# Reception robot for public buildings

## Who needs it, and why
City museums, libraries and town halls have too few staff at their entrances. They buy together by tender, and score running time, safety and repair by their own technicians. They want a wheeled, roughly humanoid robot with a screen for a face, a turning head and two gesturing arms. It greets visitors and leads them to a room.

## Volume and cost
- 120 robots a year
- Factory cost up to €6,000 each
- Product-specific tooling up to €40,000 in all

## Size
- Screen of at least 12 inches, its centre 950 to 1,200 mm above the floor
- Height up to 1,350 mm; mass up to 35 kg
- Turns on the spot within a 550 mm circle, arms down

## Use
- Indoors; leads at 0.6 m/s or more
- Crosses 10 mm door sills and ramps of 1 in 8, and stays parked on such a ramp without power
- Head turns at least 40° each way; arms swing forward at least 80° from hanging and carry nothing
- 24 V supply, 55 W average draw, 6 hours between charges
- Fits the docks already ordered: two level contacts 92 and 118 mm above the floor, 6 A, with an infrared beacon at 105 mm

## Safety among visitors
- A 15 N press at screen height, from any side, must not rock it; a 50 N push there must not overturn it
- An arm gives way below 20 N at its tip, and survives a 50 N sideways pull there
- Emergency stop to ISO 13850 that no single electrical fault defeats; standstill within 0.3 m
- Staff can roll it away when it is stopped or switched off
- Stops before stairs, forwards and in reverse

## Service
- Electronics repaired by one technician with hand tools, robot standing

**Design reasoning**

## What the floor and the visitors ask

The mass budget is 30 kg. The sum of the pieces may reach 32 kg, so I work the wheel loads with 314 N. A 1 in 8 ramp then pulls with 314 × 0.124 = 39 N. A 50 N push at the screen's centre, 1,079 mm up, is a moment of 54 N m. These two, and the 550 mm turning circle, shape the base.

| Choice | Taken | Alternative, and why it loses |
|---|---|---|
| Driven wheels | On the middle line, four casters around them | 150 mm behind the middle: the front sweeps 150 + 234 = 384 mm, a 768 mm circle |
| Wheel mounting | Sprung | Rigid: at the foot of a 1 in 8 ramp the tyres hang 142 × 178 / 320 / 8 = 9.9 mm clear |
| Springing | Both wheels on one cradle | Independent: the casters alone resist a side push, 168 × 57 / 1,079 = 9 N, under the 15 N asked |
| Large covers | Thermoformed ABS | Injection moulded: moulds for two shells 884 mm tall would exceed the tooling budget |
| Arm support | Its own bearings | Arm on the servo: a 50 N side pull puts 17 N m across the servo's output |
| Head drive | Belt beside the neck | Servo on the axis: it blocks the way for the head's leads |

## Keeping the tyres on the floor

Two 140 mm hub motors hang in milled carriers, both clamped to one 16 mm pivot shaft. The shaft lies 57 mm above the floor and 84 mm ahead of the wheels, so each newton of forward thrust presses the tyres down by 57/84 = 0.68 N more.

Each spring is compressed 12.5 mm at 6.6 N/mm, giving 83 N. At the tyre that is 83 × 44/84 = 43 N, and the wheel's weight brings it to about 73 N. With friction of 0.5, forward thrust reaches 0.5 × 146 / (1 − 0.34) = 110 N. In reverse it is 0.5 × 146 / 1.34 = 54 N, still above the ramp's 39 N.

The ramp needs 39 × 0.07 / 2 = 1.4 N m per motor, plus rolling drag, against 3 N m rated. A 10 mm sill needs an estimated 86 N, or 3 N m each, against 8 N m peak. The cradle swings 9.5° each way, which moves the wheels 14 mm up and down.

## Frame and skin

A 5 mm steel base plate is the datum. Caster bridges and posts carry an aluminium deck; above it, two 20 × 40 mm slotted pillars rise to the shoulders. The body splits at its sides, so that each 3 mm shell releases from its form straight fore or aft. Printed ribs stiffen the shells and carry their upper screws.

## Arms that people will pull

Each arm turns on a 12 mm shaft in two 6001 bearings, 18 mm between centres. A 50 N side pull at the tip, 347 mm down, loads each bearing with about 50 × 347 / 18 = 960 N. At the rim of the shaft's 30 mm flange, a strip of the 4 mm 7075 spine as wide as the flange sees 50 × 332 / 80 = 208 MPa, under half its yield stress.

Raising a 0.6 kg arm takes about 0.6 × 9.81 × 0.17 = 1.0 N m; the servo is rated at 3 N m. Its current is held there, so a hanging arm gives way at 3 / 0.347 = 9 N, plus gear friction.

## A face on a hollow neck

A 13.3 inch panel fits a head 364 mm wide. The same servo model drives the neck through a 2:1 belt, for 5.5 N m. A head of about 2 kg, reaching 60°/s in 0.2 s, needs under 0.2 N m. Two 6806 bearings leave room for a 22 mm bore through the spindle. Power, network and audio leads twist there between rubber grips 180 mm apart.

## Seeing edges, and stopping

The lidar sits in a slot across the skirt and sees about 235°. Four slanted range sensors meet the floor 645 mm ahead of the middle and 600 mm astern. That is at least 420 mm beyond the casters. A controlled stop from 0.7 m/s at 1 m/s², with 50 ms of delay, takes 280 mm.

The stop button's two contacts feed separate relays in series. When the motor rail drops, spring-applied brakes close. They slide at the tyres' grip, 54 × 0.07 / 2 = 1.9 N m, and no higher, or a stop in reverse lifts the casters. Their 54 N stops 32 kg from 0.7 m/s in 0.15 m on a level floor. Down a 1 in 8 ramp 54 − 39 = 15 N is left, which would take 0.5 m; brakes of 1.6 N m would leave 7 N and take over 1 m. So each ramp is marked on the robot's map. There the controller descends at 0.2 m/s at most, from before the crest, and the edge sensors expect the slope instead of a level floor. A release button, fed from the battery through its own fuse, opens them for rolling the robot away.

A rubber contact strip round the bottom band, 234 − 227 = 7 mm proud of the skirt, feels what no sensor has seen, if it stands more than 30 mm high. On a touch, or if its lead breaks, the control board opens the relays and the motor rail drops. The strip is left out for 220 mm astern, and its ends lie 9 mm behind the faces of the dock contacts.

## Power and bought parts

The pack is 24 V, 20 Ah; 15 Ah would last 0.9 × 24 × 15 / 55 = 5.9 h, just short of six. Its 28 cells of 5 Ah, 21 mm thick and 70 mm tall, stand in interlocked rows of six and five. They take 127 × 95 mm, which leaves 9 mm for the protection board in a pack of 130 × 104 × 80 mm. Holding both brakes open at full voltage would take 14.4 W. The bought driver drops to half voltage after 0.3 s, which takes 3.6 W and helps keep the average within 55 W. Motors, servos, casters, computers, sensors, display and bearings are catalogue parts, since 120 robots cannot repay developing them. The heavy leads of the battery and wheel motors stay in the base; the arms have none.

## What each piece is made from

| Pieces | Material | Process, and what it asks |
|---|---|---|
| Shells, head back, bottom band | ABS | Thermoformed, routed; must release from one side |
| Slot liner, slot roof | ABS | Laser-cut; liner bent hot |
| Arm shells, head front and mounts, neck collar, ribs, tongues, blocks, service panel, speaker ring, sensor mounts | PA12 | Powder printed; brass takes the body shells' screws |
| Base and foot plates, caster bridges, axle caps, bearing covers, belt guide | S235 | Laser-cut; bridges bent |
| Tray, strap, gussets, brackets | DC01 | Laser-cut, bent |
| Deck, shoulder, neck, servo and computer plates | 6061 | Laser-cut |
| Carriers, pivot blocks, housings, spindle, pulleys, neck spacers | 6061 | Milled, turned or sawn |
| Arm spines; head carrier; pillars | 7075; 5052; 6063 | Laser-cut; laser-cut and bent; sawn profile |
| Shoulder shafts; guide posts and pivot shaft | C45; hardened shaft steel | Turned; sawn ground stock |
| Hexagon posts, couplings, shoulder spacers | 11SMnPb30 | Sawn or turned bar |
| Springs; stop sleeves and collars | Spring steel; acetal | Coiled; turned |
| Dock contacts; their sleeves | Brass | Laser-cut; turned |
| Seals, grips, pad, glass tape | Felt, EPDM, foam | Cut from sheet |
| Power and control boards | FR4 | Etched and assembled |

## Building and opening it

Casters, bridges and posts go onto the base plate first, then the cradle, built on a bench. Deck, torso frame, arm units and neck follow. The harness is laid and every axis tested before the covers close. The foot blocks and the bottom band are screwed to the base plate, and the shells slide on above the band. The front shell takes four screws from behind and two at the skirt. The rear shell goes on last, with six screws through its ribs and two at the skirt.

Both shells come off again with the robot standing; foot blocks bonded to the front one would hold it to the base plate. Behind it, a short key reaches the screws of the wheel driver and the lidar. The navigation computer sits on a plate that is screwed to the deck from above, and slides out forward once the lidar and its riser are off.

## Check against the brief

The wider base, lower screen, ballast and other changes asked for below are not yet in the model that follows, and hold up its release.

| Target | Verdict |
|---|---|
| €6,000; €40,000 tooling | Not costed; thermoformed, laser-cut and printed pieces and one servo model serve it |
| Screen, height | Met: 13.3 inch, centre at 1,079 mm; 1,200 mm tall |
| 550 mm turning circle | Met: under 500 mm, contact strip included; the wider stance asked for below must stay within 550 mm |
| 35 kg | Estimated at 30 to 32 kg as modelled, and 34 kg with the wider base and ballast asked for below; to be weighed |
| 0.6 m/s | Met on level floors: 0.7 m/s; missed down a 1 in 8 ramp, where it keeps to 0.2 m/s for the sake of the emergency stop. Stopping there from 0.6 m/s within 0.3 m takes about 80 N at 34 kg, against 54 N: stronger brakes and more load on the tyres are to be worked out with the wider base, or the buyer asked to allow the lower speed |
| 1 in 8 ramp, driving and parked | Met by calculation: grip 54 N, brakes 2 × 2.2 / 0.07 = 63 N, need 39 N, or 41 N at 34 kg |
| 10 mm sill | To be tested; forwards only |
| 24 V, 55 W | 24 V met; draw to be measured |
| 6 hours | Met by calculation at 55 W: nine tenths of the pack give 0.9 × 24 × 20 / 55 = 7.9 h when new, and 6.3 h when aged to four fifths of its capacity; the last tenth is kept for the brakes' release |
| Dock | Met: contacts at 92 and 118 mm, receiver at 105 mm, charging path laid out for 6 A behind a 10 A fuse |
| Head 40°, arms 80° | Met: 45° and 90° |
| Arm gives way below 20 N | To be tested, with gear friction |
| 50 N pull on an arm | To be tested |
| 15 N press | Met by calculation: casters lift from about 22 N |
| 50 N push | Missed: with its centre of mass about 5 mm ahead of the middle, it overturns at 314 × (142 − 5) / 1,079 = 40 N at most from behind, less once it leans on its springs, and at an estimated 35 N from the side. The casters and wheels must move out toward the 550 mm circle, the screen down toward 950 mm, and ballast low in the base must bring the robot to 34 kg; the tipping edge must then lie at least 50 × 950 / 334 = 142 mm from the centre of mass, lean included. That stance, and springs stiff enough for it, are to be worked out and tested on every side |
| Emergency stop | Two relays in series, so one welded relay does not defeat it. But missed for the brakes: if the release button's single contact sticks closed, or its two leads touch, they stay open after a stop. It needs a second contact in series, on leads of its own, and a check of both by the control board; then to be assessed to ISO 13850 |
| Standstill in 0.3 m | Met by calculation, if the brakes take 0.1 s to close. Level floor: 0.07 + 0.15 = 0.22 m. Down a 1 in 8 ramp, at 0.2 m/s and even at 34 kg, 54 − 41 = 13 N of braking is left: it reaches 0.32 m/s and stands after 0.03 + 34 × 0.32² / 2 / 13 = 0.16 m. Grip and closing time are to be tested |
| Rolling it away | Met while the pack holds charge; with a flat pack the brakes stay closed until it is charged, so they need a hand release, unless the buyer agrees to charging first |
| Stairs | Stopping distance met; coverage to be tested |
| Repair while standing | Partly met: boards, wheel driver, lidar and navigation computer yes; the battery needs the robot raised, and whether it may stay underneath is a question for the buyer |

The narrow base is the price of a turning circle 55 mm smaller than asked. Low obstacles ahead are seen only where they cross a floor sensor's beam; elsewhere the contact strip has to touch them first, and the robot may still push on for 0.22 m. Whatever is lower than 30 mm, such as fingers on the floor, passes under the strip unfelt, and the band's edge or a caster can strike it. The blow to a foot, a hand or a child is to be tested, and may cost speed. Where the strip is left out astern, only the ultrasonic and floor sensors watch; the contact block and the skirt beside it must be made to feel a touch too, and to tell it from the dock's. Without power, a raised arm sinks slowly.

design.py (build123d, millimetres) builds the pieces and their assembly, and ends with product, the parts list, where each made piece names the folder of its shop programs. Its other words: bodies: what moves as one, the first standing still; joins: how the copies of a body hold; joints: a tree, each at 0 in the pose drawn; stops: copies that meet at the end of a range; couples: gears, screws, belts and cables; rolls: how it runs on the floor; springs: their two ends; cables: drawn only; order: each copy with the way it comes from, and how far; show: about six seconds of the product at work; along: threaded on before the wire is fixed; yearly: how many are made in a year; spec: the ratings, loads, sizes and flows of such a product; drives: what moves each axis; tools: tool points with their payload. Part 1 of 4:

FILE: design.py
"""Reception robot: a differential-drive base, an hourglass body, two swinging arms and a turning head with a screen face."""
import math
from bisect import bisect
from functools import cache
from itertools import accumulate

from build123d import *


UP, DOWN, FORE, AFT, LEFT, RIGHT = (0, 0, 1), (0, 0, -1), (0, -1, 0), (0, 1, 0), (1, 0, 0), (-1, 0, 0)
CUT, KEEP = Mode.SUBTRACT, Mode.INTERSECT
PITCH = {3: 0.5, 4: 0.7, 5: 0.8, 6: 1.0, 8: 1.25}
CLEAR = {3: 3.4, 4: 4.5, 5: 5.5, 6: 6.6}
PILOT = {2.2: 1.7, 2.9: 2.3, 3.5: 2.8}  # for thread-forming screws
EDGE, PRESS, SLIP, SEAT_PLAY = 0.5, 0.03, 0.03, 0.01  # lead-in chamfer; a dowel's hole is so much smaller or larger; a shaft slides into its bearings
DOWEL_FLOAT = 0.5  # a second locating pin stands in a slot that points at the first, and is free by so much each way
SUNK_HEAD, STANDOFF_D, CLINCH_D = 2.24, 4.2, 5.4  # ISO 10642 head in diameters; holes for pressed-in M3 standoffs and M4 nuts
INSERT_D, INSERT_L, INSERT_HEAD = 5.6, 8, (8, 1)  # headed M4 heat-set inserts: the mating piece bears on the brass head


def pair(x, y):
    return [(x, y), (-x, y)]


def corners(x, y, about=(0, 0)):
    return [(about[0] + i * x, about[1] + j * y) for i, j in ((1, 1), (-1, 1), (-1, -1), (1, -1))]


def polar(radius, *angles):
    return [(radius * math.cos(math.radians(a)), radius * math.sin(math.radians(a))) for a in angles]


# ---- Body skin. Rows: height, half width, half depth, fullness (2 is an ellipse)
BODY = [(20, 227, 228, 2.5), (55, 226, 227, 2.5), (100, 224, 225, 2.5), (150, 218, 220, 2.5), (200, 208, 211, 2.5), (235, 198, 199, 2.5),
        (290, 177, 174, 2.4), (340, 152, 145, 2.3), (390, 129, 120, 2.3), (440, 118, 104, 2.3), (500, 115, 99, 2.3), (570, 118, 99, 2.3),
        (640, 125, 103, 2.3), (720, 138, 109, 2.4), (790, 151, 113, 2.5), (840, 158, 113, 2.5), (865, 156, 108, 2.5), (890, 146, 98, 2.4),
        (908, 126, 86, 2.3), (920, 96, 71, 2.2), (929, 62, 55, 2.1), (939, 37, 37, 2), (947, 20, 21, 2)]
WALL, DRAFT, SEAM = 3, 2, 0.2  # thermoformed halves that meet at the sides
SHELL_Z = (55, 939)
BAND = [(20, 215, 216, 2.5), (21, 218, 219, 2.5), (23, 220, 221, 2.5), (28, 222, 223, 2.5), (55, 226, 227, 2.5), (72, 228, 229, 2.5)]
BAND_Z, BAND_OPENING = (20, 54.5), 197
STRIP_Z, STRIP_HALF, STRIP_GAP, STRIP_LEAD = (30, 50), 234, 110, (114, 210, 40)  # the contact strip round the band is left out astern, where the dock stands
SLOT_FLOOR, SLOT_ROOF, SLOT_BACK, SLOT_RADII, SLOT_LIP = 200, 235, 60, (15, 5), 2
ROOF_Y = SLOT_BACK + SLOT_RADII[1] + 3  # where the liner meets the roof
SLOT_LINE = [(260, SLOT_FLOOR - WALL / 2), (SLOT_BACK - WALL / 2, SLOT_FLOOR - WALL / 2), (SLOT_BACK - WALL / 2, SLOT_ROOF + WALL / 2), (ROOF_Y, SLOT_ROOF + WALL / 2)]
WINDOW_Z, WINDOW, SONAR_PITCH, SONAR_D = 630, (31, 98), 23, 16
TRANSDUCERS = [(0, WINDOW_Z + side * SONAR_PITCH / 2) for side in (-1, 1)]
WINDOW_BACK, SONAR_SCREWS = 91, [(0, WINDOW_Z - 28), (0, WINDOW_Z + 28)]
GRILLE_Z, GRILLE_HOLE, GRILLE_RINGS = 765, 1.8, [(9.5 + 5 * k, 12 + 6 * k) for k in range(6)]  # radius, holes
SPEAKER_BACK, SPEAKER_SCREWS = 92, corners(31, 31, (0, GRILLE_Z))
STOP_Z, STOP_SEAT, STOP_HOLE, STOP_SPOT = 810, 112.5, 22.3, 31  # 22 mm push-button hole to IEC 60947-5-1
RELEASE_Z, RELEASE_SEAT, RELEASE_HOLE, RELEASE_SPOT = 770, 111.8, 16.3, 20  # 16 mm push-button hole, for the brakes' release
PANEL_Z, PANEL_WINDOW, PANEL_Y = 200, (150, 64, 10), (178, 181)
FAN_X, SWITCH_AT, FUSE_AT, JACK_AT, RELEASE_FUSE_AT = -40, (18, 212), (54, 214), (54, 186), (18, 182)
FAN_SCREWS, PANEL_SCREWS = corners(25, 25, (FAN_X, PANEL_Z)), pair(60, 187)  # 60 mm fan
DOCK_Z, DOCK_WINDOW, DOCK_FACE, CONTACT, CONTACT_Z, CONTACT_HOLES = 117, (76, 70, 6), 224, (60, 10, 3), (92, 118), pair(22, 0)
DOCK_WALL, DOCK_FOOT, BEACON_Z, REAR_SONAR_Z, REAR_SONAR_Y = 4, 6, 105, 135, 214  # the dock's receiver and a sonar look astern
REAR_SONAR_SCREWS = [(z - WINDOW_Z, REAR_SONAR_Z) for _, z in SONAR_SCREWS]
FERRULE_D, FERRULE_L, FERRULE_FLANGE, SPRING_WASHER = 6, DOCK_WALL + 0.3, (9, 1), (3.2, 7, 0.6)  # longer than the wall is thick, so that no nylon is clamped
CLIFF_BODY, CLIFF_EARS, CLIFF_SCREWS, HOOD, HOOD_WALL = (24, 21, 13.5), (35, 8, 2), pair(15, 0), (22, 12), 2.5  # range sensors, each behind a hood
EYES, EYE_DIP, EYE_SPLAY, EYE_BACK = pair(96, 152), 25, 12, 40  # two look out of the slot's roof at the floor 645 ahead and 200 to each side
EYE_PLUG, EYE_PLUG_Y, EYE_FLANGE = (27, 40, 2), -3.5, (35, 50, 4, 2)
POD_Y, POD_Z, POD_DIP, POD_SPLAY, POD_BACK, POD_WINDOW = 186, 265, 30, 25, 55, (44, 38, 6)  # two cross in one window, and meet the floor 600 astern and 195 to each side
POD_BROW = 3  # the chamfer that leaves a 2 mm land where the roofs of the two sight ways run out into the skin
RIB_Z, LUG_RISE, LUG_X, LUG_DEPTH, DRIVER_HOLE = (450, 702), 8, {"front": 88, "rear": 68}, 12, 9
LUG_HOLE = 5.5  # roomy for M4, so that the shells can be set flush
LIMITER_D, LIMITER_FLANGE, WELL_D = 8, (10, 1), 10.5  # a flanged brass sleeve takes each rear screw's preload through its lug
LUGS = {half: [p for z in RIB_Z for p in pair(x, z + LUG_RISE)] for half, x in LUG_X.items()}
TIE_Z, TIE_X, TIE_PIN, TIE_PIN_X = 878, 105, (5, 6), 117  # above the shoulders the two shells are pinned and screwed to each other
TIE_PLAY, TIE_FLOAT = 0.4, 1  # one socket is a slot: its pin is free by so much more to each side
TIES = pair(TIE_X, TIE_Z + LUG_RISE)
TONGUE_Z, TONGUE_T, TONGUE_LAP, TONGUE_ROOT, TONGUE_RIB = {"skirt": (82, 432), "waist": (472, 686)}, 3.4, 9, 14, (4, 8)  # they bridge the seams from inside
FOOT_BLOCKS = {"middle": (0, 207, 90), "left": (185, 107, 25), "right": (-185, 107, 155)}  # x, y, and the way it faces
FOOT_HALF, FOOT_TOE, FOOT_HEEL, FOOT_SOLE, FOOT_CHEEK, FOOT_SCREW, FOOT_PAD = 19, 22, 7, 13, 4, 10, (56, 78)
SKIRT_SCREWS, SKIRT_SEAT, SKIRT_SPOT, SKIRT_INSIDE = pair(FOOT_SCREW, 67), 226, 9, 223.3  # both shells come off with the robot standing

# ---- Chassis
BASE_Z, BASE_T, BASE_HALF = BAND_Z[0] + WALL, 5, 214
BASE_TOP = BASE_Z + BASE_T
BASE_BREAK = 0.3  # the rim, hatch, wheel wells and tapped holes have their edges broken by so much on both faces
WHEEL_D, WHEEL_W, WHEEL_X, WHEEL_WELL = 140, 45, 165, (54, 136, 8)
AXLE_Z, AXLE_D, AXLE_FLATS, AXLE_END = WHEEL_D / 2, 16, 14, 96
BRAKE_D, BRAKE_L, BRAKE_WELL = 62, 15, (24, 38, 6)  # the hub motor's brake, on its outer side
POST_X, POST_Y, POST_D = 117, 40, 12
SPIGOT_D, POST_WASHER = 9, (6.4, 12, 1.6)  # each post stands by its spigots in reamed holes of the base plate and the deck
POSTS = corners(POST_X, POST_Y)
SPRING_POSTS = pair(POST_X, -POST_Y)
# Both wheel carriers are clamped to one pivot shaft and trail behind it as a cradle. The wheels rise and drop together by 14 mm, so they resist a push from the side;
# and as the shaft lies 57 above the floor and 84 ahead, each newton of thrust presses the tyres down by 0.68 N more
PIVOT_Y, PIVOT_Z, SWING = -84, 57, 9.5
CAP, CAP_HOLES, CAP_THREAD = (38, 40, 8), corners(11, 14), 13
CLAMPS = [(0, 0), (-PIVOT_Y, AXLE_Z - PIVOT_Z)]  # the pivot shaft and the motor's axle, as y and z about the pivot
SADDLE = AXLE_FLATS / 2 - 0.5  # a cap stands 0.5 off its saddle and bears on the flat
CARRIER_W, CARRIER_R, CARRIER_SOLES, CARRIER_STEP, POST_HOLE, POST_REACH = CAP[0], 4, (-19, -8), 24, 18, -PIVOT_Y - POST_Y
PIVOT_BLOCK, BUSH_D, BUSH_FLANGE, BUSH_OVERSIZE, BUSH_PLAY, END_PLAY = (40, 45, 16), 18, (24, 1), 0.04, 0.08, 0.2
PIVOT_HALF, PIVOT_SHOULDER, PIVOT_RISE, PIVOT_BOLT = POST_X + CARRIER_W / 2, POST_X - CARRIER_W / 2, PIVOT_Z - BASE_TOP, 13
BLOCK_X = PIVOT_SHOULDER - END_PLAY - BUSH_FLANGE[1] - PIVOT_BLOCK[2]
PIVOT_SCREWS = corners(BLOCK_X + PIVOT_BLOCK[2] / 2, PIVOT_BOLT, (0, PIVOT_Y))
CASTER_X, CASTER_Y, CASTER_H, CASTER_D, CASTER_TRAIL, CASTER_HOLE, CASTER_WELL = 75, 160, 70, 50, 18, 19, 92  # as far fore and aft as they can swivel inside the band
CASTERS = corners(CASTER_X, CASTER_Y)
BRIDGE_T, BRIDGE_LEG, BRIDGE_HALF, BRIDGE_Y, BRIDGE_TAPER = 4, 128, 152, (110, 158, 188), (118, 104)
BRIDGE_TOP = CASTER_H + BRIDGE_T
BRIDGE_LINE = [(side * x, z + BRIDGE_T / 2) for side in (-1, 1) for x, z in ((BRIDGE_LEG, CASTER_H), (BRIDGE_LEG, BASE_TOP), (BRIDGE_HALF, BASE_TOP))[::side]]
BRIDGE_FEET, STANDOFFS = pair(144, 120) + pair(144, 148), corners(105, 120)
DRIVER_Y = 145
DRIVER_HOLES = corners(42, 29, (0, DRIVER_Y))
BRIDGE_TAPS = DRIVER_HOLES + [p for c in CASTERS[:2] for p in corners(CASTER_HOLE, CASTER_HOLE, c)]
BATTERY, BATTERY_PLAY, HATCH = (130, 104, 80), 0.5, (134, 113, 3)  # the pack goes in from below, through the hatch
BATTERY_TOP = BASE_Z + BATTERY[2]
PACK_SOCKET, PACK_SOCKET_AT, FINGER_NOTCH = (20, 20), (44, 50), (44, 14)  # the socket overhangs the pack's back, and passes the hatch one way round only
TRAY_T, TRAY_HALF, TRAY_LIP, TRAY_EARS, TRAY_HOLES = 2, 60, 20, (164, 26), corners(74, 35)
TRAY_SIDE, TRAY_Z = BATTERY[1] / 2 + BATTERY_PLAY + TRAY_T / 2, BASE_Z - TRAY_T
TRAY_LINE = [(-TRAY_SIDE, BASE_Z + TRAY_LIP), (-TRAY_SIDE, TRAY_Z + TRAY_T / 2), (TRAY_SIDE, TRAY_Z + TRAY_T / 2), (TRAY_SIDE, BASE_Z + TRAY_LIP)]
STRAP_T, STRAP_W, STRAP_HALF, STRAP_HOLES, PAD_T, PAD_GAP = 1.5, 44, 88, corners(80, 12), 8, 5.5  # the tray squeezes the foam pad by 31%
STRAP_SIDE, STRAP_FOOT, STRAP_TOP = BATTERY[0] / 2 + BATTERY_PLAY + STRAP_T / 2, BASE_TOP + STRAP_T / 2, BATTERY_TOP + PAD_GAP + STRAP_T / 2
STRAP_LINE = [(-STRAP_HALF, STRAP_FOOT), (-STRAP_SIDE, STRAP_FOOT), (-STRAP_SIDE, STRAP_TOP), (STRAP_SIDE, STRAP_TOP), (STRAP_SIDE, STRAP_FOOT), (STRAP_HALF, STRAP_FOOT)]
EARTH_AT, LUG_T, LUG_L = (94, 8), 0.8, 16  # the bonding lead's own screw, on a spot left bare
HEX_BAR, STANDOFF_L, TORSO_POST_L, POST_THREAD, STUD_L = 13, 79, 92, 15, 25
DECK_Z, DECK, DECK_NOTCH = BRIDGE_TOP + STANDOFF_L, (320, 400, 3), (52, 104, 10)  # a wheel lifts out through its notch
DECK_TOP = DECK_Z + DECK[2]
BUMP_D, SLEEVE_FLANGE, DROOP_D = 20, (27, 2), 23
SPRING_D, SPRING_WIRE, SPRING_COILS, SPRING_FREE = 27, 3, 9, 100  # 83 N each: a tyre carries 73 N at rest and 110 N at full thrust; the casters keep 168 N
SPRING_Z = PIVOT_Z + SADDLE
SPRING_L = DECK_Z - SLEEVE_FLANGE[1] - SPRING_Z
LIDAR_Y, LIDAR_W, LIDAR_TOP, RISER_T = 167, 60, 231, 5
LIDAR_HOLES = corners(22, 22, (0, LIDAR_Y))
COMPUTER, COMPUTER_HOLES = (140, 76, 40), corners(60, 28, (0, -2))
COMPUTER_PLATE, COMPUTER_FEET = (180, 76, 3), corners(82, 30, (0, -2))  # screwed to the deck from above
BOARD_T, BOARD_RADIUS, BOARD_STANDOFF = 1.6, 3, 12
BOARD_Z = DECK_Z + BOARD_STANDOFF
POWER_BOARD, POWER_AT, POWER_HOLES = (172, 90), (-57, 108), corners(81, 40) + [(0, 40), (0, -40)]
POWER_PLUGS = {"battery": (62, -37), "wheels": (21, -37), "servos": (-27, -37), "head": (-55, -37), "computer": (-68, -37), "switch": (79, -22),
               "fan": (-63, 38), "brakes": (-42, 39.5), "release": (-11, 39.5), "stop": (12, 38), "link": (38.5, 38), "earth": (64.5, 38), "socket": (65, 23), "dock": (78, 23)}
CONTROL_BOARD, CONTROL_AT, CONTROL_HOLES = (90, 64), (97, 105), corners(40, 27)
CONTROL_PLUGS = {"link": (-38, 2.5), "wheels": (-24, -26), "sonar": (-11, -26), "cliff": (5, -26), "usb": (22, -26), "rear cliff": (33, -15), "astern": (38, 0), "strip": (-17.5, -8)}
BOARD_POSTS = [(cx + x, cy + y) for (cx, cy), spots in ((POWER_AT, POWER_HOLES), (CONTROL_AT, CONTROL_HOLES)) for x, y in spots]
DECK_WAYS = {"power": (-35, 50, 130, 20), "bus": (62, 54, 40, 18), "dock": (41, 128, 24, 16)}  # cable slots: x, y, length, width
DECK_VENTS, DECK_VENT_D = pair(64, -132), 48  # the fan draws its air through these, from the wheel wells
RISER_Y, SOCKET_H = 44, 6  # where the leads climb through the deck; the height of the battery's socket

# ---- Torso frame
FRAME_T, FOOT_PLATE, TRUNK_HOLE = 5, (262, 100), 40
FOOT_Z = DECK_TOP + TORSO_POST_L
PILLAR_Z, PILLAR_X, PILLAR, PILLAR_BORE, PILLAR_THREAD = FOOT_Z + FRAME_T, 40, (20, 40), 4.2, 15  # 2040 profile, slot 6
T_SLOT = [(3.1, 0), (3.1, 1.8), (5.5, 1.8), (5.5, 3.4), (3, 6)]  # half width, depth
PILLAR_SCREWS, PILLAR_FACE = corners(PILLAR_X, 10), PILLAR_X + PILLAR[0] / 2
BRACKET_T, BRACKET_H, BRACKET_NUTS, SLOT_Y = 3, 36, (-10, 10), 10
BRACKET_HOLES, LOCATING_D = [z + LUG_RISE + rise for z in RIB_Z for rise in BRACKET_NUTS], 4.3  # the brackets' screws reach into these, which sets their height
BRACKET_LINE = [(PILLAR_FACE + BRACKET_T / 2, 20), (PILLAR_FACE + BRACKET_T / 2, 0), (97, 0)]
GUSSET_H, GUSSET_HALF, GUSSET_NUT, GUSSET_FEET = 80, 45, 66, corners(67, 32)
GUSSET_LINE = [(PILLAR_FACE + BRACKET_T / 2, GUSSET_H), (PILLAR_FACE + BRACKET_T / 2, BRACKET_T / 2), (77, BRACKET_T / 2)]

# ---- Shoulders. Along the unit's own axis, 0 is the inner face of the housing
SHOULDER_Z, SLEEVE_D, SHOULDER_HOLE, SHOULDER_RANGE = 823, 38, 42, (-90, 20)
HOUSING_X, HOUSING_W, HOUSING_L, HOUSING_R = 88, 60, 52, 3
SHOULDER_PLATE_Z, NECK_PLATE_Z = SHOULDER_Z - HOUSING_W / 2 - FRAME_T, SHOULDER_Z + HOUSING_W / 2
PILLAR_L = SHOULDER_PLATE_Z - PILLAR_Z
B6001, B6806 = (12, 28, 8, 17.1, 23), (30, 42, 7, 33.8, 38.2)  # bore, outside, width, and where the rings end
POCKET_D, POCKET_L, THROAT_D, SEAT_Z = 42, 14, 24, 26
STOP_R, STOP_PIN, STOP_ANGLE, STOP_SWING, STOP_DEPTH = 15, 6, 35, 60, 20  # hard stop 5 degrees past the range
CLIP_T, CLIP_GROOVE = 1, (11.5, 1.1)  # DIN 471 ring for a 12 mm shaft
HOUSING_BOLTS, HOUSING_DOWELS, HOUSING_THREAD, DOWEL_D, DOWEL_DEPTH = pair(21, 32), [(0, 24), (0, 44)], 10, 4, 6  # across, along
SERVO_BOLTS, COVER_BOLTS, SERVO_THREAD, COVER_THREAD = corners(20, 24.5), corners(17, 17), 9, 8
SERVO, SERVO_NOSE, SERVO_HOLES = (65, 40, 44), 20, [(-16, 16), (-16, -16), (41, 16), (41, -16)]
HORN_D, HORN_H, HORN_PILOT, HORN_OUTER, HORN_INNER = 30, 6, 8, polar(12, 0, 90, 180, 270), polar(7.5, 45, 135, 225, 315)
SERVO_PLATE_T, COVER, FELT = 3, (44, 2), (16.4, 30, 3)
COUPLING_Z, COUPLING_FLANGE, COUPLING_END, SHAFT_HEX = HORN_H - SERVO_PLATE_T, 8, 22, 10  # it slides on the hexagon, 1 mm short of its end
STOP_PINS = polar(STOP_R, 270 - STOP_ANGLE, 270 + STOP_ANGLE)  # one hole for each side
SPINE_Z, SPINE_T, HUB_D, HUB_T, HUB_PILOT = 88, 4, 30, 6, 12  # the arm is bolted to the shaft's flange
HUB_BOLTS, HUB_DOWEL = polar(11, 45, 135, 225, 315), (0, -11)

# ---- Arms. Rows: height above the pivot, half depth, bulge toward the body, bulge outward
ARM_X = HOUSING_X + SPINE_Z + SPINE_T
ARM = [(-347, 3, 2, 3), (-343, 11, 8, 10), (-333, 20, 14, 18), (-316, 30, 21, 27), (-293, 38, 27, 34), (-267, 43, 31, 37), (-240, 43, 32, 36),
       (-209, 40, 32, 33), (-178, 36, 32, 29), (-143, 34, 30, 26), (-99, 34, 26, 25), (-55, 35, 22, 24), (-21, 36, 20, 23), (10, 35, 17, 20),
       (31, 26, 14, 14), (41, 14, 8, 8), (44, 3, 2, 2)]
ARM_FULLNESS, ARM_WALL, ARM_SEAM_Z, SLEEVE_END = 2.3, 2.2, -205, 149
ARM_PILOT, SPINE_WAIST = 10.5, 26
ARM_SCREWS = {"upper": pair(24, -28) + [(0, -188)], "lower": pair(28, -270) + [(0, -224)]}

# ---- Neck
NECK_RANGE, COLLAR_D, COLLAR_Z, COLLAR_GAP = (-45, 45), 68, (941, 975), 0.4
NECK_Z, NECK_SPAN, NECK_FLANGE = NECK_PLATE_Z + FRAME_T, 50, (72, 5)
NECK_BOLTS, NECK_DOWELS, NECK_HOLE = polar(30.5, 45, 135, 225, 315), polar(31, 270, 90), 38
SPINDLE_BORE, SPINDLE_Z, HEAD_BOLTS = 22, 828, polar(24, 45, 135, 225, 315)
BELT_PITCH, BELT_W, BELT_T, BELT_CENTRES, TEETH, GROOVE = 5, 9, 1.7, 58.2, (18, 36), (3.2, 2.2)  # HTD 255-5M
PULLEY_D = [round(n * BELT_PITCH / math.pi - 1.14, 2) for n in TEETH]
PULLEY_Z, PULLEY_W, GUIDE_D, GUIDE_T, TENSION = 837.5, 11, 32, 1.5, 3
NOTCH_FLANGE, NOTCH_ROOT, NOTCH_SWING = (66, 3.5), 28.5, 50
KEY, KEY_Z, KEY_DEPTH = (4, 4, 10), 848, 2
NECK_LEADS, GRIP_T, GRIP_SQUEEZE = {"supply": (-5, 2, 4), "network": (5, 2, 5), "speaker": (0, -6, 3)}, 4, 0.6  # x, y, diameter
SERVO_WASHER = (3.2, 7, 0.5)

# ---- Head, about its middle. Rows: depth, half width, half height, fullness
HEAD_Z, HEAD_WALL, HEAD_RIM, GLASS_T, GLASS_GAP = 1077, 2.4, 2.5, 2, 1
HEAD = [(-45, 182, 123, 3.4), (-20, 182, 123, 3.4), (0, 180, 122, 3.4), (20, 174, 117, 3.3), (35, 163, 107, 3.2), (45, 143, 89, 3), (50, 116, 65, 2.8), (52, 78, 38, 2.6)]
FACE_Y = HEAD[0][0]
GLASS_BACK, TAPE_T = FACE_Y + GLASS_T, 1
BEZEL_Y = (GLASS_BACK + TAPE_T, GLASS_BACK + TAPE_T + HEAD_WALL)
DISPLAY, DISPLAY_Z = (300, 174, 6), 2  # 13.3 inch panel, 294 x 165 lit
DISPLAY_WINDOW = (DISPLAY[0] + 2 * GLASS_GAP, DISPLAY[1] + 2 * GLASS_GAP, 2)
MIC_Z, MIC_PITCH, CAMERA_Z, CAMERA_D = 97, 35, 109, 6
MICS = [((k - 2.5) * MIC_PITCH, MIC_Z) for k in range(6)]
MIC_SCREWS, CAMERA_SCREWS, SENSOR_Y = pair(70, MIC_Z), pair(15, CAMERA_Z), BEZEL_Y[0] + 7
HEAD_CARRIER_T, HEAD_CARRIER_Y, HEAD_FOOT = 3, -32, COLLAR_Z[1] - HEAD_Z
HEAD_CARRIER_LINE = [(HEAD_CARRIER_Y + HEAD_CARRIER_T / 2, 78), *((y, HEAD_FOOT + HEAD_CARRIER_T / 2) for y in (HEAD_CARRIER_Y + HEAD_CARRIER_T / 2, 26))]
FACE_SCREWS, BACK_SCREWS = corners(161, 36), corners(112, 52)
VENT, VENTS, NECK_OPENING = (90, 3), [(0, 9 * k) for k in range(-3, 4)], COLLAR_D + 1
TABLET, TABLET_HOLES, TABLET_STANDOFF = (130, 90), corners(60, 40, (0, 10)), 10


# ---- Smooth skins

def curve(rows):
    """A smooth curve through rows of numbers that never overshoots them, as a fine table."""
    steps = [stride(a, b) for a, b in zip(rows, rows[1:])]
    rates = [[(v - u) / h for u, v in zip(a, b)] for a, b, h in zip(rows, rows[1:], steps)]
    slopes = [rates[0], *([2 * p * q / (p + q) if p * q > 0 else 0 for p, q in zip(a, b)] for a, b in zip(rates, rates[1:])), rates[-1]]
    table = []
    for k, h in enumerate(steps):
        count = math.ceil(5 * h)
        for t in (i / count for i in range(count)):
            table.append(tuple((1 + 2 * t) * (1 - t) ** 2 * a + t * (1 - t) ** 2 * h * p + t * t * (3 - 2 * t) * b + t * t * (t - 1) * h * q
                               for a, b, p, q in zip(rows[k], rows[k + 1], slopes[k], slopes[k + 1])))
    return table + [rows[-1]]


def stride(a, b):
    return math.hypot(b[0] - a[0], max(abs(v - u) for u, v in zip(a[1:], b[1:])))


def inset(table, wall):
    """The table of the surface one wall further in."""
    along = [r[0] for r in table]
    out = []
    for r in table:
        near = table[bisect(along, r[0] - wall):bisect(along, r[0] + wall)] or [r]
        out.append((r[0], *(min(q[i] - math.sqrt(max(wall ** 2 - (q[0] - r[0]) ** 2, 0)) for q in near) for i in (1, 2)), r[3]))
    return out


def spaced(table, count):
    """So many rows of a table, at even steps."""
    run = [0, *accumulate(stride(a, b) if len(a) > 2 else math.dist(a, b) for a, b in zip(table, table[1:]))]
    spots = [(min(bisect(run, s), len(run) - 1), s) for s in (run[-1] * k / (count - 1) for k in range(count))]
    return [tuple(u + (v - u) * (s - run[i - 1]) / (run[i] - run[i - 1]) for u, v in zip(table[i - 1], table[i])) for i, s in spots]


def between(table, low, high):
    return [row_at(table, low), *(r for r in table if low + 0.01 < r[0] < high - 0.01), row_at(table, high)]


def row_at(table, place):
    i = min(max(bisect([r[0] for r in table], place), 1), len(table) - 1)
    a, b = table[i - 1], table[i]
    return tuple(u + (v - u) * (place - a[0]) / (b[0] - a[0]) for u, v in zip(a, b))


def arch(a, b, n, draft=0, points=17):
    """Half an oval from (a, 0) over (0, b) to (-a, 0), whose sides lean in by the draft."""
    lean, fine = math.tan(math.radians(draft)) * b, []
    for t in (k * math.pi / 400 for k in range(401)):
        rise = round(math.sin(t), 12) ** (2 / n)
        fine.append(((a - lean * rise) * math.copysign(abs(math.cos(t)) ** (2 / n), math.cos(t)), b * rise))
    step = sum(math.dist(p, q) for p, q in zip(fine, fine[1:])) / (points - 1)
    ways = [Vector(-lean, way * b).normalized() * step for way in (1, -1)]
    return Edge.make_spline([Vector(p) for p in spaced(fine, points)], ways, parameters=list(range(points)), scale=False)


def oval(a, b, n, draft=0):
    half = arch(a, b, n, draft, 21)
    return Wire([half, half.rotate(Axis.Z, 180)])


def half_oval(a, b, n, draft, past, points=17):
    """An arch whose sides run on past its base line."""
    flare = a + past * math.tan(math.radians(draft))
    ends = [(-a, 0), (-flare, -past), (flare, -past), (a, 0)]
    return Wire([arch(a, b, n, draft, points), *(Edge.make_line(p, q) for p, q in zip(ends, ends[1:]))])


@cache
def body_table(wall=0):
    return inset(curve(BODY), wall)


@cache
def body_skin(wall=0):
    """One half of the body, bulging toward +Y, or the room inside it."""
    rows = spaced(between(body_table(wall), 36, 943 - wall), 64)
    return Solid.make_loft([Pos(0, 0, z) * half_oval(a, b, n, DRAFT, 12 + wall) for z, a, b, n in rows])


@cache
def band_skin(wall=0):
    rows = spaced(between(inset(curve(BAND), wall), BAND_Z[0] + wall, 66 + wall), 24)
    return Solid.make_loft([Pos(0, 0, z) * oval(a, b, n, DRAFT) for z, a, b, n in rows])


@cache
def head_skin(wall=0):
    rows = spaced(between(inset(curve(HEAD), wall), GLASS_BACK + wall if wall else FACE_Y, HEAD[-1][0] - wall), 22)
    return Solid.make_loft([Plane.XZ.offset(-y) * oval(a, b, n) for y, a, b, n in rows])


@cache
def arm_skin(side, wall=0):
    """The half of an arm that bulges outward (1, toward +X) or toward the body (-1)."""
    table = inset(curve([(z, depth, outer if side > 0 else inner, ARM_FULLNESS) for z, depth, inner, outer in ARM]), wall)
    rows = spaced(between(table, ARM[0][0] + 1.3 * wall, ARM[-1][0] - 1.3 * wall), 56)
    return Solid.make_loft([Pos(0, 0, z) * Rot(0, 0, -90 * side) * half_oval(a, b, n, 0, 2 + wall, 11) for z, a, b, n in rows])


# ---- Features

ALONG_Y = Plane.XZ  # a sketch's x and y are X and Z; its normal is -Y


def across(y):
    """The upright plane at that Y."""
    return ALONG_Y.offset(-y)


def at(x, y, z, way=UP):
    return Plane((x, y, z), z_dir=way).location


def block(x, y, z, mode=Mode.ADD):
    """A box between pairs of limits; a single number reaches that far to both sides."""
    spans = [sorted(s) if isinstance(s, tuple) else (-s, s) for s in (x, y, z)]
    with Locations(tuple(s[0] for s in spans)):
        Box(*(s[1] - s[0] for s in spans), align=Align.MIN, mode=mode)


def bosses(spots, d, start, end, along="Z", mode=Mode.ADD):
    """Cylinders from start to end along an axis, at spots given by the other two coordinates."""
    middle = (start + end) / 2
    places = {"Z": lambda u, v: at(u, v, middle), "Y": lambda u, v: at(u, middle, v, AFT), "X": lambda u, v: at(middle, u, v, LEFT)}[along]
    with Locations(*(places(*s) for s in spots)):
        Cylinder(d / 2, abs(end - start), mode=mode)


def holes(spots, d, start, end, along="Z"):
    bosses(spots, d, start, end, along, CUT)


def dowel_slot(spot, t):
    """Cuts a slot through a flange t thick. It points at the axis, so that its dowel only sets the angle."""
    with BuildSketch() as slot:
        with Locations(spot):
            SlotCenterToCenter(2 * DOWEL_FLOAT, DOWEL_D + SLIP, rotation=math.degrees(math.atan2(spot[1], spot[0])))
    extrude(slot.sketch, t, mode=CUT)


def drill_depth(size, thread):
    return thread + 3 * PITCH[size]


def tapped(spots, size, face, thread, along="Z"):
    """Blind threads that run from a face by the signed length, with the tap drill's depth beyond."""
    holes(spots, size, face, face + thread, along)
    holes(spots, size - PITCH[size], face, face + math.copysign(drill_depth(size, abs(thread)), thread), along)


def insert_seats(spots, face, depth, along="Z"):
    """Holes for the inserts that run from a face by the signed depth; the heads lie flush."""
    holes(spots, INSERT_D, face, face + depth, along)
    holes(spots, INSERT_HEAD[0] + 0.2, face - math.copysign(1, depth), face + math.copysign(INSERT_HEAD[1], depth), along)


def countersinks(spots, size, z, way=UP):
    """For ISO 10642 heads."""
    with Locations(*(at(x, y, z, way) for x, y in spots)):
        CounterSinkHole(CLEAR[size] / 2, SUNK_HEAD / 2 * size, counter_sink_angle=90)


def contour(start, steps, inside=False, edge=EDGE):
    """The line (radius, z) of a turned surface. Steps are (diameter, z at its end); each free edge is chamfered."""
    sign, line = (1 if inside else -1), []
    for k, (d, end) in enumerate(steps):
        begin, r = steps[k - 1][1] if k else start, d / 2
        ledges = [sign * (steps[i][0] - d) / 2 if 0 <= i < len(steps) else 2 * edge for i in (k - 1, k + 1)]
        first, last = (min(edge, ledge) if ledge > 0 else 0 for ledge in ledges)
        line += [(r + sign * first, begin), (r, begin + first)] if first else [(r, begin)]
        line += [(r, end - last), (r + sign * last, end)] if last else [(r, end)]
    return [p for k, p in enumerate(line) if not k or math.dist(p, line[k - 1]) > 1e-6]


def turned(outside, bore=None):
    """Revolves the section between two contours."""
    bore = bore or [(0, outside[0][1]), (0, outside[-1][1])]
    with BuildSketch(Plane.XZ) as section:
        with BuildLine():
            Polyline(*outside, *bore[::-1], close=True)
        make_face()
    revolve(section.sketch, Axis.Z)


def bent_line(line, t, radii):
    with BuildLine() as middle:
        FilletPolyline(*line, radius=[r + t / 2 for r in radii])
    return middle.wire()


def folded(plane, line, t, half, radii=None):
    """Sheet bent along a middle line, reaching half to each side of the plane; the inside radius is one thickness unless given."""
    middle = bent_line(line, t, radii or [t] * (len(line) - 2))
    with BuildSketch(plane) as section:
        trace(middle, t)
    extrude(section.sketch, half, both=True)


def plate(length, width, radius, t, z=0, about=(0, 0), mode=Mode.ADD):
    with BuildSketch(Plane.XY.offset(z)) as outline:
        with Locations(about):
            RectangleRounded(length, width, radius)
    extrude(outline.sketch, t, mode=mode)


def upright(length, height, radius, about, start, end, mode=Mode.ADD):
    """A rounded rectangle in X and Z that runs along Y."""
    with BuildSketch(across(max(start, end))) as outline:
        with Locations(about):
            RectangleRounded(length, height, radius)
    extrude(outline.sketch, abs(end - start), mode=mode)


def stadium(width, height, z, start, end, mode=Mode.ADD):
    with BuildSketch(across(end)) as outline:
        with Locations((0, z)):
            SlotOverall(height, width, rotation=90)
    extrude(outline.sketch, end - start, mode=mode)


def ring(bore, outside, t):
    with BuildPart() as part:
        with BuildSketch():
            Circle(outside / 2)
            Circle(bore / 2, mode=CUT)
        extrude(amount=t)
    return part.part


# ---- Body covers. Each half and what is bonded to it is built bulging toward +Y

@cache
def shell_blank():
    with BuildPart() as shell:
        add(body_skin())
        block(300, (SEAM, 300), SHELL_Z, KEEP)
        add(body_skin(WALL), mode=CUT)
        holes([(0, SHOULDER_Z)], SHOULDER_HOLE, -200, 200, "X")
        holes(SKIRT_SCREWS, CLEAR[4], 210, 240, "Y")
        holes(SKIRT_SCREWS, SKIRT_SPOT, SKIRT_SEAT, 240, "Y")
    return shell.part


def make_front_shell():
    with BuildPart() as shell:
        add(shell_blank())
        with BuildSketch(Plane.YZ) as slot:
            with Locations((SLOT_BACK - WALL, SLOT_FLOOR - WALL)):
                Rectangle(250, SLOT_ROOF - SLOT_FLOOR + 2 * WALL, align=Align.MIN)
            low, high = slot.vertices().group_by(Axis.X)[0].sort_by(Axis.Y)
            fillet(low, SLOT_RADII[0] + WALL)
            fillet(slot.vertices().group_by(Axis.X)[0].sort_by(Axis.Y)[-1], SLOT_RADII[1] + WALL)
        extrude(amount=250, both=True, mode=CUT)
        stadium(*WINDOW, WINDOW_Z, 80, 120, CUT)
        with BuildSketch(across(125)):
            with Locations((0, GRILLE_Z)):
                for radius, count in GRILLE_RINGS:
                    with PolarLocations(radius, count, 90):
                        Circle(GRILLE_HOLE / 2)
        extrude(amount=30, mode=CUT)
    return shell.part


def make_rear_shell():
    with BuildPart() as shell:
        add(shell_blank())
        upright(*PANEL_WINDOW, (0, PANEL_Z), 170, 240, CUT)
        upright(*DOCK_WINDOW, (0, DOCK_Z), 200, 240, CUT)
        holes([(0, STOP_Z)], STOP_HOLE, 100, 120, "Y")
        holes([(0, STOP_Z)], STOP_SPOT, STOP_SEAT, 120, "Y")
        holes([(0, RELEASE_Z)], RELEASE_HOLE, 100, 120, "Y")
        holes([(0, RELEASE_Z)], RELEASE_SPOT, RELEASE_SEAT, 120, "Y")
        upright(*POD_WINDOW, (0, POD_Z), 160, 210, CUT)
        holes(LUGS["rear"] + TIES, DRIVER_HOLE, 50, 130, "Y")
    return shell.part


def slot_lip(strip):
    """The edge along which the slot's floor meets the skin."""
    return strip.edges().filter_by(lambda e: abs(e.center().Z - SLOT_FLOOR) < 0.01).sort_by(Axis.Y)[-1]


def make_slot_liner(lip=SLOT_LIP):
    """A bent strip that makes the floor and the back of the lidar's slot, cut flush with the skin. The floor's edge is rounded over."""
    middle = Plane.YZ.offset(-250) * bent_line(SLOT_LINE, WALL, SLOT_RADII)
    leaves = [Face.extrude(edge, (500, 0, 0)) & body_skin() for edge in middle.edges()]
    with BuildPart() as liner:
        for k, leaf in enumerate(leaves):
            thicken(leaf.faces(), WALL / 2, both=True)
            if lip and not k:
                fillet(slot_lip(liner), lip)
        plate(LIDAR_W + 2, 200, 6, SLOT_ROOF - SLOT_FLOOR + 10, SLOT_FLOOR - 10, (0, LIDAR_Y + LIDAR_W / 2 + 1 - 100), CUT)
        block(LIDAR_W / 2 + 1, (0, ROOF_Y + 1), (SLOT_FLOOR, SLOT_ROOF + 10), CUT)
    return liner.part


def make_slot_roof():
    with BuildPart() as roof:
        extrude(Face(half_oval(*row_at(body_table(), SLOT_ROOF + WALL / 2)[1:], DRAFT, 1)), WALL, dir=UP)
        block(250, (ROOF_Y, 250), WALL, KEEP)
        with BuildSketch():
            with Locations(*(eye * Pos(0, EYE_PLUG_Y) for eye in EYE_PLACES)):
                RectangleRounded(EYE_PLUG[0] + 0.6, EYE_PLUG[1] + 0.6, EYE_PLUG[2])
        extrude(amount=WALL, mode=CUT)
    return roof.part


def aimed(dip, back):
    """The face of a cliff sensor whose beam passes the origin toward +Y, that far behind it."""
    return Rot(-90 - dip, 0, 0) * Pos(0, 0, -back)


EYE_PLACES, EYE_SENSOR = [Location((x, y, 0), -math.copysign(EYE_SPLAY, x)) for x, y in EYES], aimed(EYE_DIP, EYE_BACK)
POD_SENSORS = [Location((0, POD_Y, POD_Z), side * POD_SPLAY) * aimed(POD_DIP, POD_BACK) for side in (1, -1)]


def hoods(*sensors):
    with Locations(*sensors):
        block(HOOD[0] / 2 + HOOD_WALL, HOOD[1] / 2 + HOOD_WALL, (0, 85))
        bosses(CLIFF_SCREWS, 6, 0, 8)


def sight_ways(*sensors):
    with Locations(*sensors):
        block(HOOD[0] / 2, HOOD[1] / 2, (0, 90), CUT)
        holes(CLIFF_SCREWS, PILOT[2.2], 0, 6)


def make_cliff_hood():
    """Bonded onto the slot's roof, flush with its underside."""
    nose = EYE_PLUG_Y + EYE_PLUG[1] / 2
    with BuildPart() as hood:
        hoods(EYE_SENSOR)
        block(30, (-60, nose), (WALL, 40), KEEP)
        plate(*EYE_FLANGE, WALL, (0, nose - EYE_FLANGE[1] / 2))
        plate(*EYE_PLUG, WALL, about=(0, EYE_PLUG_Y))
        sight_ways(EYE_SENSOR)
        block(HOOD[0] / 2, (-18, 0), (0, WALL), CUT)
    return hood.part


def make_cliff_pod():
    """Bonded into the rear shell, flush with the skin."""
    length, height, radius = POD_WINDOW
    with BuildPart() as inside:
        upright(length + 14, height + 14, radius + 7, (0, POD_Z), 150, 210)
        add(body_skin(2 * WALL), mode=CUT)
        hoods(*POD_SENSORS)
        add(body_skin(WALL), mode=KEEP)
    with BuildPart() as pod:
        upright(length - 0.6, height - 0.6, radius, (0, POD_Z), 150, 210)
        add(body_skin(), mode=KEEP)
        add(body_skin(1.5 * WALL), mode=CUT)
        add(inside.part)
        sight_ways(*POD_SENSORS)
        mouth = max((face for face in pod.faces() if face.inner_wires()), key=lambda face: face.center().Y).inner_wires()[0]
        chamfer(mouth.edges().sort_by(Axis.Z)[-2:], POD_BROW)
    return pod.part


def make_bottom_band():
    with BuildPart() as band:
        add(band_skin())
        block(300, 300, (0, BAND_Z[1]), KEEP)
        add(band_skin(WALL), mode=CUT)
        extrude(Face(oval(BAND_OPENING, BAND_OPENING, BAND[0][3], DRAFT)), 40, dir=UP, mode=CUT)
        holes(CASTERS, CASTER_WELL, BAND_Z[0], BASE_Z + 1)
        countersinks(band_screws(), 4, BAND_Z[0], DOWN)
        holes([STRIP_LEAD[::2]], 4, 190, STRIP_LEAD[1], "Y")
    return band.part


def make_contact_strip():
    """Bonded round the band. Its lead leaves through a hole in the band's wall."""
    with BuildPart() as strip:
        extrude(Face(Pos(0, 0, STRIP_Z[0]) * oval(STRIP_HALF, STRIP_HALF, BAND[0][3], DRAFT)), STRIP_Z[1] - STRIP_Z[0], dir=UP)
        add(band_skin(), mode=CUT)
        block(STRIP_GAP, (0, 300), 60, CUT)
        holes([STRIP_LEAD[::2]], 4, 190, STRIP_LEAD[1], "Y")
    return strip.part


def foot_screws(x, y, facing):
    return [(x + u, y + v) for u, v in polar(FOOT_SCREW, facing - 90, facing + 90)]


def band_screws():
    return [(side * x, side * y) for side in (-1, 1) for foot in FOOT_BLOCKS.values() for x, y in foot_screws(*foot)]


def make_waist_window():
    with BuildPart() as flange:
        stadium(WINDOW[0] + 12, WINDOW[1] + 12, WINDOW_Z, WINDOW_BACK, 120)
        add(body_skin(WALL), mode=KEEP)
    with BuildPart() as window:
        stadium(WINDOW[0] - 0.6, WINDOW[1] - 0.6, WINDOW_Z, WINDOW_BACK, 120)
        add(body_skin(), mode=KEEP)
        add(flange.part)
        holes(TRANSDUCERS, SONAR_D + 0.6, 80, 120, "Y")
        holes(SONAR_SCREWS, PILOT[2.2], WINDOW_BACK, WINDOW_BACK + 6, "Y")
    return window.part


def make_speaker_ring():
    with BuildPart() as mount:
        bosses([(0, GRILLE_Z)], 79, SPEAKER_BACK, 120, "Y")
        bosses(SPEAKER_SCREWS, 10, SPEAKER_BACK, 120, "Y")
        holes([(0, GRILLE_Z)], 74, SPEAKER_BACK, 120, "Y")
        add(body_skin(WALL), mode=KEEP)
        holes(SPEAKER_SCREWS, PILOT[2.9], SPEAKER_BACK, SPEAKER_BACK + 8, "Y")
    return mount.part


def rib(z, half, lug_x, face=BRACKET_T / 2):
    """An angle-section hoop that stiffens a shell and carries its two lugs. The front ones take brass inserts; the rear ones take brass sleeves, and have wells that guide their screws."""
    flange, web, t, end = 10, 13, 2.4, BRACKET_T / 2
    a, b = (min(row_at(body_table(WALL), h)[i] for h in (z - flange, z)) for i in (1, 2))
    n, lugs = row_at(body_table(WALL), z)[3], pair(lug_x, z + LUG_RISE)
    with BuildPart() as hoop:
        block(160, (end, 130), (z - flange, z))
        extrude(Face(Pos(0, 0, z - t) * half_oval(a - t, b - t, n, DRAFT, 1)), flange, dir=DOWN, mode=CUT)
        extrude(Face(Pos(0, 0, z + 1) * half_oval(a - web, b - web, n, DRAFT, 1)), flange, dir=DOWN, mode=CUT)
        for x, _ in lugs:
            side = math.copysign(1, x)
            block((x - 7 * side, (a - 8) * side), (end, end + 2 * LUG_DEPTH), (z - t, z))
            block((x - 7, x + 7), (face, face + LUG_DEPTH), (z, z + LUG_RISE + 7))
            if half == "rear":
                block((x - 2, x + 2), (face + LUG_DEPTH, 130), (z - t, z + LUG_RISE))
                bosses([(x, z + LUG_RISE)], WELL_D + 4, face + LUG_DEPTH - 2, 130, "Y")
        add(body_skin(WALL), mode=KEEP)
        if half == "front":
            insert_seats(lugs, face, LUG_DEPTH, "Y")
        else:
            holes(lugs, LIMITER_D, face, face + LUG_DEPTH, "Y")
            holes(lugs, WELL_D, face + LUG_DEPTH, 130, "Y")
    return hoop.part


def make_front_waist_rib():
    return rib(RIB_Z[0], "front", LUG_X["front"])


def make_rear_waist_rib():
    return rib(RIB_Z[0], "rear", LUG_X["rear"])


def make_front_chest_rib():
    return rib(RIB_Z[1], "front", LUG_X["front"])


def make_rear_chest_rib():
    return rib(RIB_Z[1], "rear", LUG_X["rear"])


def shoulder_rib(half):
    """Its lugs meet those of the other shell: two pins in front; behind, a round socket for one and a level slot for the other."""
    (d, length), pins = TIE_PIN, pair(TIE_PIN_X, TIE_Z + LUG_RISE)
    with BuildPart() as hoop:
        add(rib(TIE_Z, half, TIE_X, 0))
        for side in (-1, 1):
            block((side * (TIE_X + 7), side * (TIE_PIN_X + 6)), (0, LUG_DEPTH), (TIE_Z, TIE_Z + LUG_RISE + 7))
        if half == "front":
            bosses(pins, d, -length, 0, "Y")
            chamfer(hoop.edges().group_by(Axis.Y)[0], 1)
        else:
            holes(pins[:1], d + TIE_PLAY, 0, LUG_DEPTH, "Y")
            with BuildSketch(across(LUG_DEPTH)):
                with Locations(pins[1]):
                    SlotCenterToCenter(2 * TIE_FLOAT, d + TIE_PLAY)
            extrude(amount=LUG_DEPTH, mode=CUT)
    return hoop.part


def make_front_shoulder_rib():
    return shoulder_rib("front")


def make_rear_shoulder_rib():
    return shoulder_rib("rear")


def tongue(span, side):
    """A ribbed strip bonded along one edge of a shell. The other shell's edge slides over its tapered lip, so that the seam stays flush."""
    rows = spaced(between(body_table(WALL), *span), 16)

    def section(y, outer, inner):
        flanks = [[Vector(side * (a - less), y, z) for z, a, _, _ in rows] for less in (outer, inner)]
        return Face(Wire([*map(Edge.make_spline, flanks), *(Edge.make_line(flanks[0][i], flanks[1][i]) for i in (0, -1))]))

    with BuildPart() as strip:
        extrude(section(SEAM, -5, TONGUE_T), TONGUE_ROOT, dir=AFT)
        add(body_skin(WALL), mode=KEEP)
        extrude(section(SEAM + 2, TONGUE_T - 1, TONGUE_T + TONGUE_RIB[1]), TONGUE_RIB[0], dir=AFT)
        loft([section(SEAM, 0.3, TONGUE_T), section(-TONGUE_LAP / 2, 0.5, TONGUE_T), section(-TONGUE_LAP, 2, TONGUE_T)], ruled=True)
    return strip.part


def make_skirt_tongue():
    return tongue(TONGUE_Z["skirt"], 1)


def make_waist_tongue():
    return tongue(TONGUE_Z["waist"], -1)

def foot_block(x, y, facing):
    """A buttress behind the shell's lower edge. Two brass inserts hold its heel to the base plate, and its toe takes a knock on the skirt."""
    low, high = FOOT_PAD
    sole, place = BASE_TOP + FOOT_SOLE, Location((x, y, 0), facing)
    with BuildPart() as foot:
        with BuildSketch(Plane(place * Plane.XZ.location)):
            Polygon((-FOOT_TOE, sole), (FOOT_HEEL, sole), (12, low), (30, low), (30, high), (4, high), align=None)
        extrude(amount=FOOT_HALF, both=True)
        add(body_skin(WALL), mode=KEEP)
        with Locations(place):
            block((-FOOT_TOE, 3), FOOT_HALF - FOOT_CHEEK, (sole, high), CUT)
            block((-FOOT_TOE, FOOT_HEEL), FOOT_HALF, (BASE_TOP, sole))
        insert_seats(foot_screws(x, y, facing), BASE_TOP, 11)
        if not x:
            insert_seats(SKIRT_SCREWS, SKIRT_INSIDE, y - SKIRT_INSIDE, "Y")
    return foot.part


def make_middle_foot_block():
    return foot_block(*FOOT_BLOCKS["middle"])


def make_left_foot_block():
    return foot_block(*FOOT_BLOCKS["left"])


def make_right_foot_block():
    return foot_block(*FOOT_BLOCKS["right"])


def make_service_panel():
    """Stands on the deck behind the rear window, with the fan, main switch, two fuses and the charging socket."""
    length, height, radius = PANEL_WINDOW
    with BuildPart() as panel:
        upright(length + 5, height + 5, radius + 2.5, (0, PANEL_Z), PANEL_Y[0], 230)
        add(Pos(0, -0.8, 0) * body_skin(WALL), mode=KEEP)
        for x, _ in PANEL_SCREWS:
            block((x - 7, x + 7), (PANEL_Y[0], 196), (DECK_TOP, PANEL_Z - height / 2 - 1))
        upright(length, height, radius, (0, PANEL_Z), PANEL_Y[1], 240, CUT)
        upright(60, 60, 5, (FAN_X, PANEL_Z), PANEL_Y[0] - 6, PANEL_Y[0])
        holes([(FAN_X, PANEL_Z)], 57, PANEL_Y[0] - 6, PANEL_Y[0], "Y")
        with BuildSketch(across(PANEL_Y[1])):
            for k in range(-4, 5):
                with Locations((FAN_X + 6 * k, PANEL_Z)):
                    SlotOverall(round(2 * math.sqrt(27 ** 2 - (6 * k) ** 2)), 3.5, rotation=90)
        extrude(amount=PANEL_Y[1] - PANEL_Y[0], mode=CUT)
        for spot, d in ((SWITCH_AT, 20.3), (FUSE_AT, 12.3), (JACK_AT, 8.3), (RELEASE_FUSE_AT, 12.3)):
            holes([spot], d, *PANEL_Y, "Y")
        holes(FAN_SCREWS, PILOT[3.5], PANEL_Y[0] - 6, PANEL_Y[0] + 1.8, "Y")
        holes(PANEL_SCREWS, PILOT[3.5], DECK_TOP, DECK_TOP + 10.7)
    return panel.part


def make_contact_block():
    length, height, radius = DOCK_WINDOW
    feet, t = DRIVER_HOLES[:2], 2.5
    root = feet[0][1]
    with BuildPart() as holder:
        plate(2 * feet[0][0] + 14, 26, 5, DOCK_FOOT, BRIDGE_TOP, (0, root))
        block(length / 2 - 2, (root, root + 13), (BRIDGE_TOP, DOCK_Z - height / 2 + 8))
        upright(length - 4, height - 4, radius - 2, (0, DOCK_Z), root, DOCK_FACE)
        block(length / 2 - 2 - t, (root, DOCK_FACE - DOCK_WALL), (DOCK_Z - height / 2 + 2 + t, DOCK_Z + height / 2 - 2 - t), CUT)
        block(length / 2 - 2 - t, (root, DOCK_FACE - 12), (DOCK_Z, DOCK_Z + height), CUT)
        holes([(x, z) for x, _ in CONTACT_HOLES for z in CONTACT_Z], FERRULE_D + 0.4, DOCK_FACE - DOCK_WALL, DOCK_FACE, "Y")
        holes([(0, BEACON_Z)], 8.3, DOCK_FACE - DOCK_WALL, DOCK_FACE, "Y")
        holes(pair(SONAR_PITCH / 2, REAR_SONAR_Z), SONAR_D + 0.6, DOCK_FACE - DOCK_WALL, DOCK_FACE, "Y")
        bosses(REAR_SONAR_SCREWS, 6, REAR_SONAR_Y, DOCK_FACE - DOCK_WALL, "Y")
        holes(REAR_SONAR_SCREWS, PILOT[2.2], REAR_SONAR_Y, REAR_SONAR_Y + 6, "Y")
        holes(feet, CLEAR[4], BRIDGE_TOP, BRIDGE_TOP + DOCK_FOOT)
    return holder.part


def make_charging_contact():
    with BuildPart() as contact:
        plate(*CONTACT[:2], 3, CONTACT[2])
        countersinks(CONTACT_HOLES, 3, CONTACT[2])
    return contact.part


FERRULE = (contour(0, [(FERRULE_D, FERRULE_L), (FERRULE_FLANGE[0], FERRULE_L + FERRULE_FLANGE[1])], edge=0.2),
           contour(0, [(CLEAR[3], FERRULE_L + FERRULE_FLANGE[1])], True, 0.2))


def make_contact_sleeve():
    """Carries the current and the screw's preload through the block's wall, from the contact's back to the terminal."""
    return bush(FERRULE)


def make_lidar_riser():
    """Carries the lidar; its tail covers the lead and closes the channel in the slot's floor."""
    half, tail = LIDAR_W / 2, LIDAR_Y - LIDAR_W / 2 - 0.5
    with BuildPart() as riser:
        folded(Plane.YZ, [(tail, SLOT_LINE[0][1]), *SLOT_LINE[1:3], (ROOF_Y - 1, SLOT_LINE[3][1])], WALL, half, SLOT_RADII)
        for side in (-1, 1):
            block((side * half, side * (half - 2.4)), (SLOT_BACK + SLOT_RADII[0], tail), (DECK_TOP, SLOT_FLOOR - 1))
        block(half, (tail - 8, tail + 8), (DECK_TOP, DECK_TOP + RISER_T))
        plate(LIDAR_W, LIDAR_W, 5, RISER_T, DECK_TOP, (0, LIDAR_Y))
        holes([(0, LIDAR_Y)], 40, DECK_TOP, DECK_TOP + RISER_T)
        holes(LIDAR_HOLES, CLEAR[3], DECK_TOP, DECK_TOP + RISER_T)
    return riser.part


# ---- Chassis

def both_ends(spots):
    return spots + [(-x, -y) for x, y in spots]


BASE_TAPS = both_ends(BRIDGE_FEET) + STRAP_HOLES + TRAY_HOLES + [EARTH_AT]


def make_base_plate():
    """The casters' wells are open to the rim. The hatch has two notches for fingers and one for the battery's socket."""
    with BuildPart() as base:
        with BuildSketch():
            add(Face(oval(BASE_HALF, BASE_HALF, BAND[0][3], DRAFT)))
            for x, y in CASTERS:
                SlotCenterPoint((1.5 * x, 1.5 * y), (x, y), CASTER_WELL, mode=CUT)
            with Locations(*pair(WHEEL_X, 0)):
                RectangleRounded(*WHEEL_WELL, mode=CUT)
            with Locations(*pair(WHEEL_X + WHEEL_WELL[0] / 2, 0)):
                RectangleRounded(*BRAKE_WELL, mode=CUT)
            RectangleRounded(*HATCH, mode=CUT)
            RectangleRounded(FINGER_NOTCH[0], BATTERY[1] + 2 * FINGER_NOTCH[1], 6, mode=CUT)
            with Locations(PACK_SOCKET_AT):
                RectangleRounded(PACK_SOCKET[0] + 6, PACK_SOCKET[1] + 6, 3, mode=CUT)
        extrude(amount=BASE_T)
        holes(POSTS, SPIGOT_D, 0, BASE_T)
        holes(band_screws(), CLEAR[4], 0, BASE_T)
        holes(BASE_TAPS, 4, 0, BASE_T)
        holes(PIVOT_SCREWS, CLEAR[5], 0, BASE_T)
    return base.part


def make_caster_bridge():
    inner, leg, outer = BRIDGE_Y
    with BuildPart() as bridge:
        folded(Plane.XZ, BRIDGE_LINE, BRIDGE_T, outer)
        with BuildSketch() as outline:
            half = [(BRIDGE_HALF, inner), (BRIDGE_HALF, leg), (BRIDGE_TAPER[0], leg), (BRIDGE_TAPER[1], outer)]
            Polygon(*half, *((-x, y) for x, y in half[::-1]), align=None)
            fillet(outline.vertices(), 4)
        extrude(amount=BRIDGE_TOP, mode=KEEP)
        holes(BRIDGE_FEET, CLEAR[4], BASE_TOP, BASE_TOP + BRIDGE_T)
        holes(STANDOFFS[:2], CLEAR[6], CASTER_H, BRIDGE_TOP)
        holes(BRIDGE_TAPS, 4, CASTER_H, BRIDGE_TOP)
    return bridge.part


def make_battery_tray():
    with BuildPart() as tray:
        folded(Plane.YZ, TRAY_LINE, TRAY_T, TRAY_HALF)
        for _, y in TRAY_HOLES[1:3]:
            plate(*TRAY_EARS, 5, TRAY_T, TRAY_Z, (0, y))
        holes(TRAY_HOLES, CLEAR[4], TRAY_Z, BASE_Z)
    return tray.part


def make_battery_strap():
    with BuildPart() as strap:
        folded(Plane.XZ, STRAP_LINE, STRAP_T, STRAP_W / 2)
        holes(STRAP_HOLES, CLEAR[4], BASE_TOP, BASE_TOP + STRAP_T)
    return strap.part


def make_battery_pad():
    with BuildPart() as pad:
        plate(BATTERY[0] - 14, STRAP_W, 3, PAD_T)
    return pad.part


GUIDE_L, SLEEVE_BORE = DECK_Z - BASE_TOP, POST_D + 0.2
POST_ENDS = (0.5 - BASE_T, GUIDE_L + DECK[2] - 0.5)
GUIDE_POST = contour(POST_ENDS[0], [(SPIGOT_D - SLIP, 0), (POST_D, GUIDE_L), (SPIGOT_D - SLIP, POST_ENDS[1])], edge=0.3)


def swung(face, rim, angle):
    """How high a face of the carrier lies at the rear of a rim round the post, with the cradle at that angle."""
    turn = math.radians(angle)
    return PIVOT_Z + (POST_REACH + rim / 2 - EDGE) * math.tan(turn) + face / math.cos(turn)


SLEEVE_L, DROOP_L = (math.floor(10 * gap) / 10 for gap in (DECK_Z - swung(SADDLE, BUMP_D, SWING), swung(CARRIER_SOLES[1], DROOP_D, -SWING) - BASE_TOP))
STOP_SLEEVE = contour(0, [(BUMP_D, SLEEVE_L - SLEEVE_FLANGE[1]), (SLEEVE_FLANGE[0], SLEEVE_L)]), contour(0, [(SLEEVE_BORE, SLEEVE_L)], True)
DROOP_COLLAR = contour(0, [(DROOP_D, DROOP_L)]), contour(0, [(SLEEVE_BORE, DROOP_L)], True)
PIVOT_SHAFT = contour(-PIVOT_HALF, [(AXLE_D, PIVOT_HALF)])


def bush(lines):
    with BuildPart() as tube:
        turned(*lines)
    return tube.part
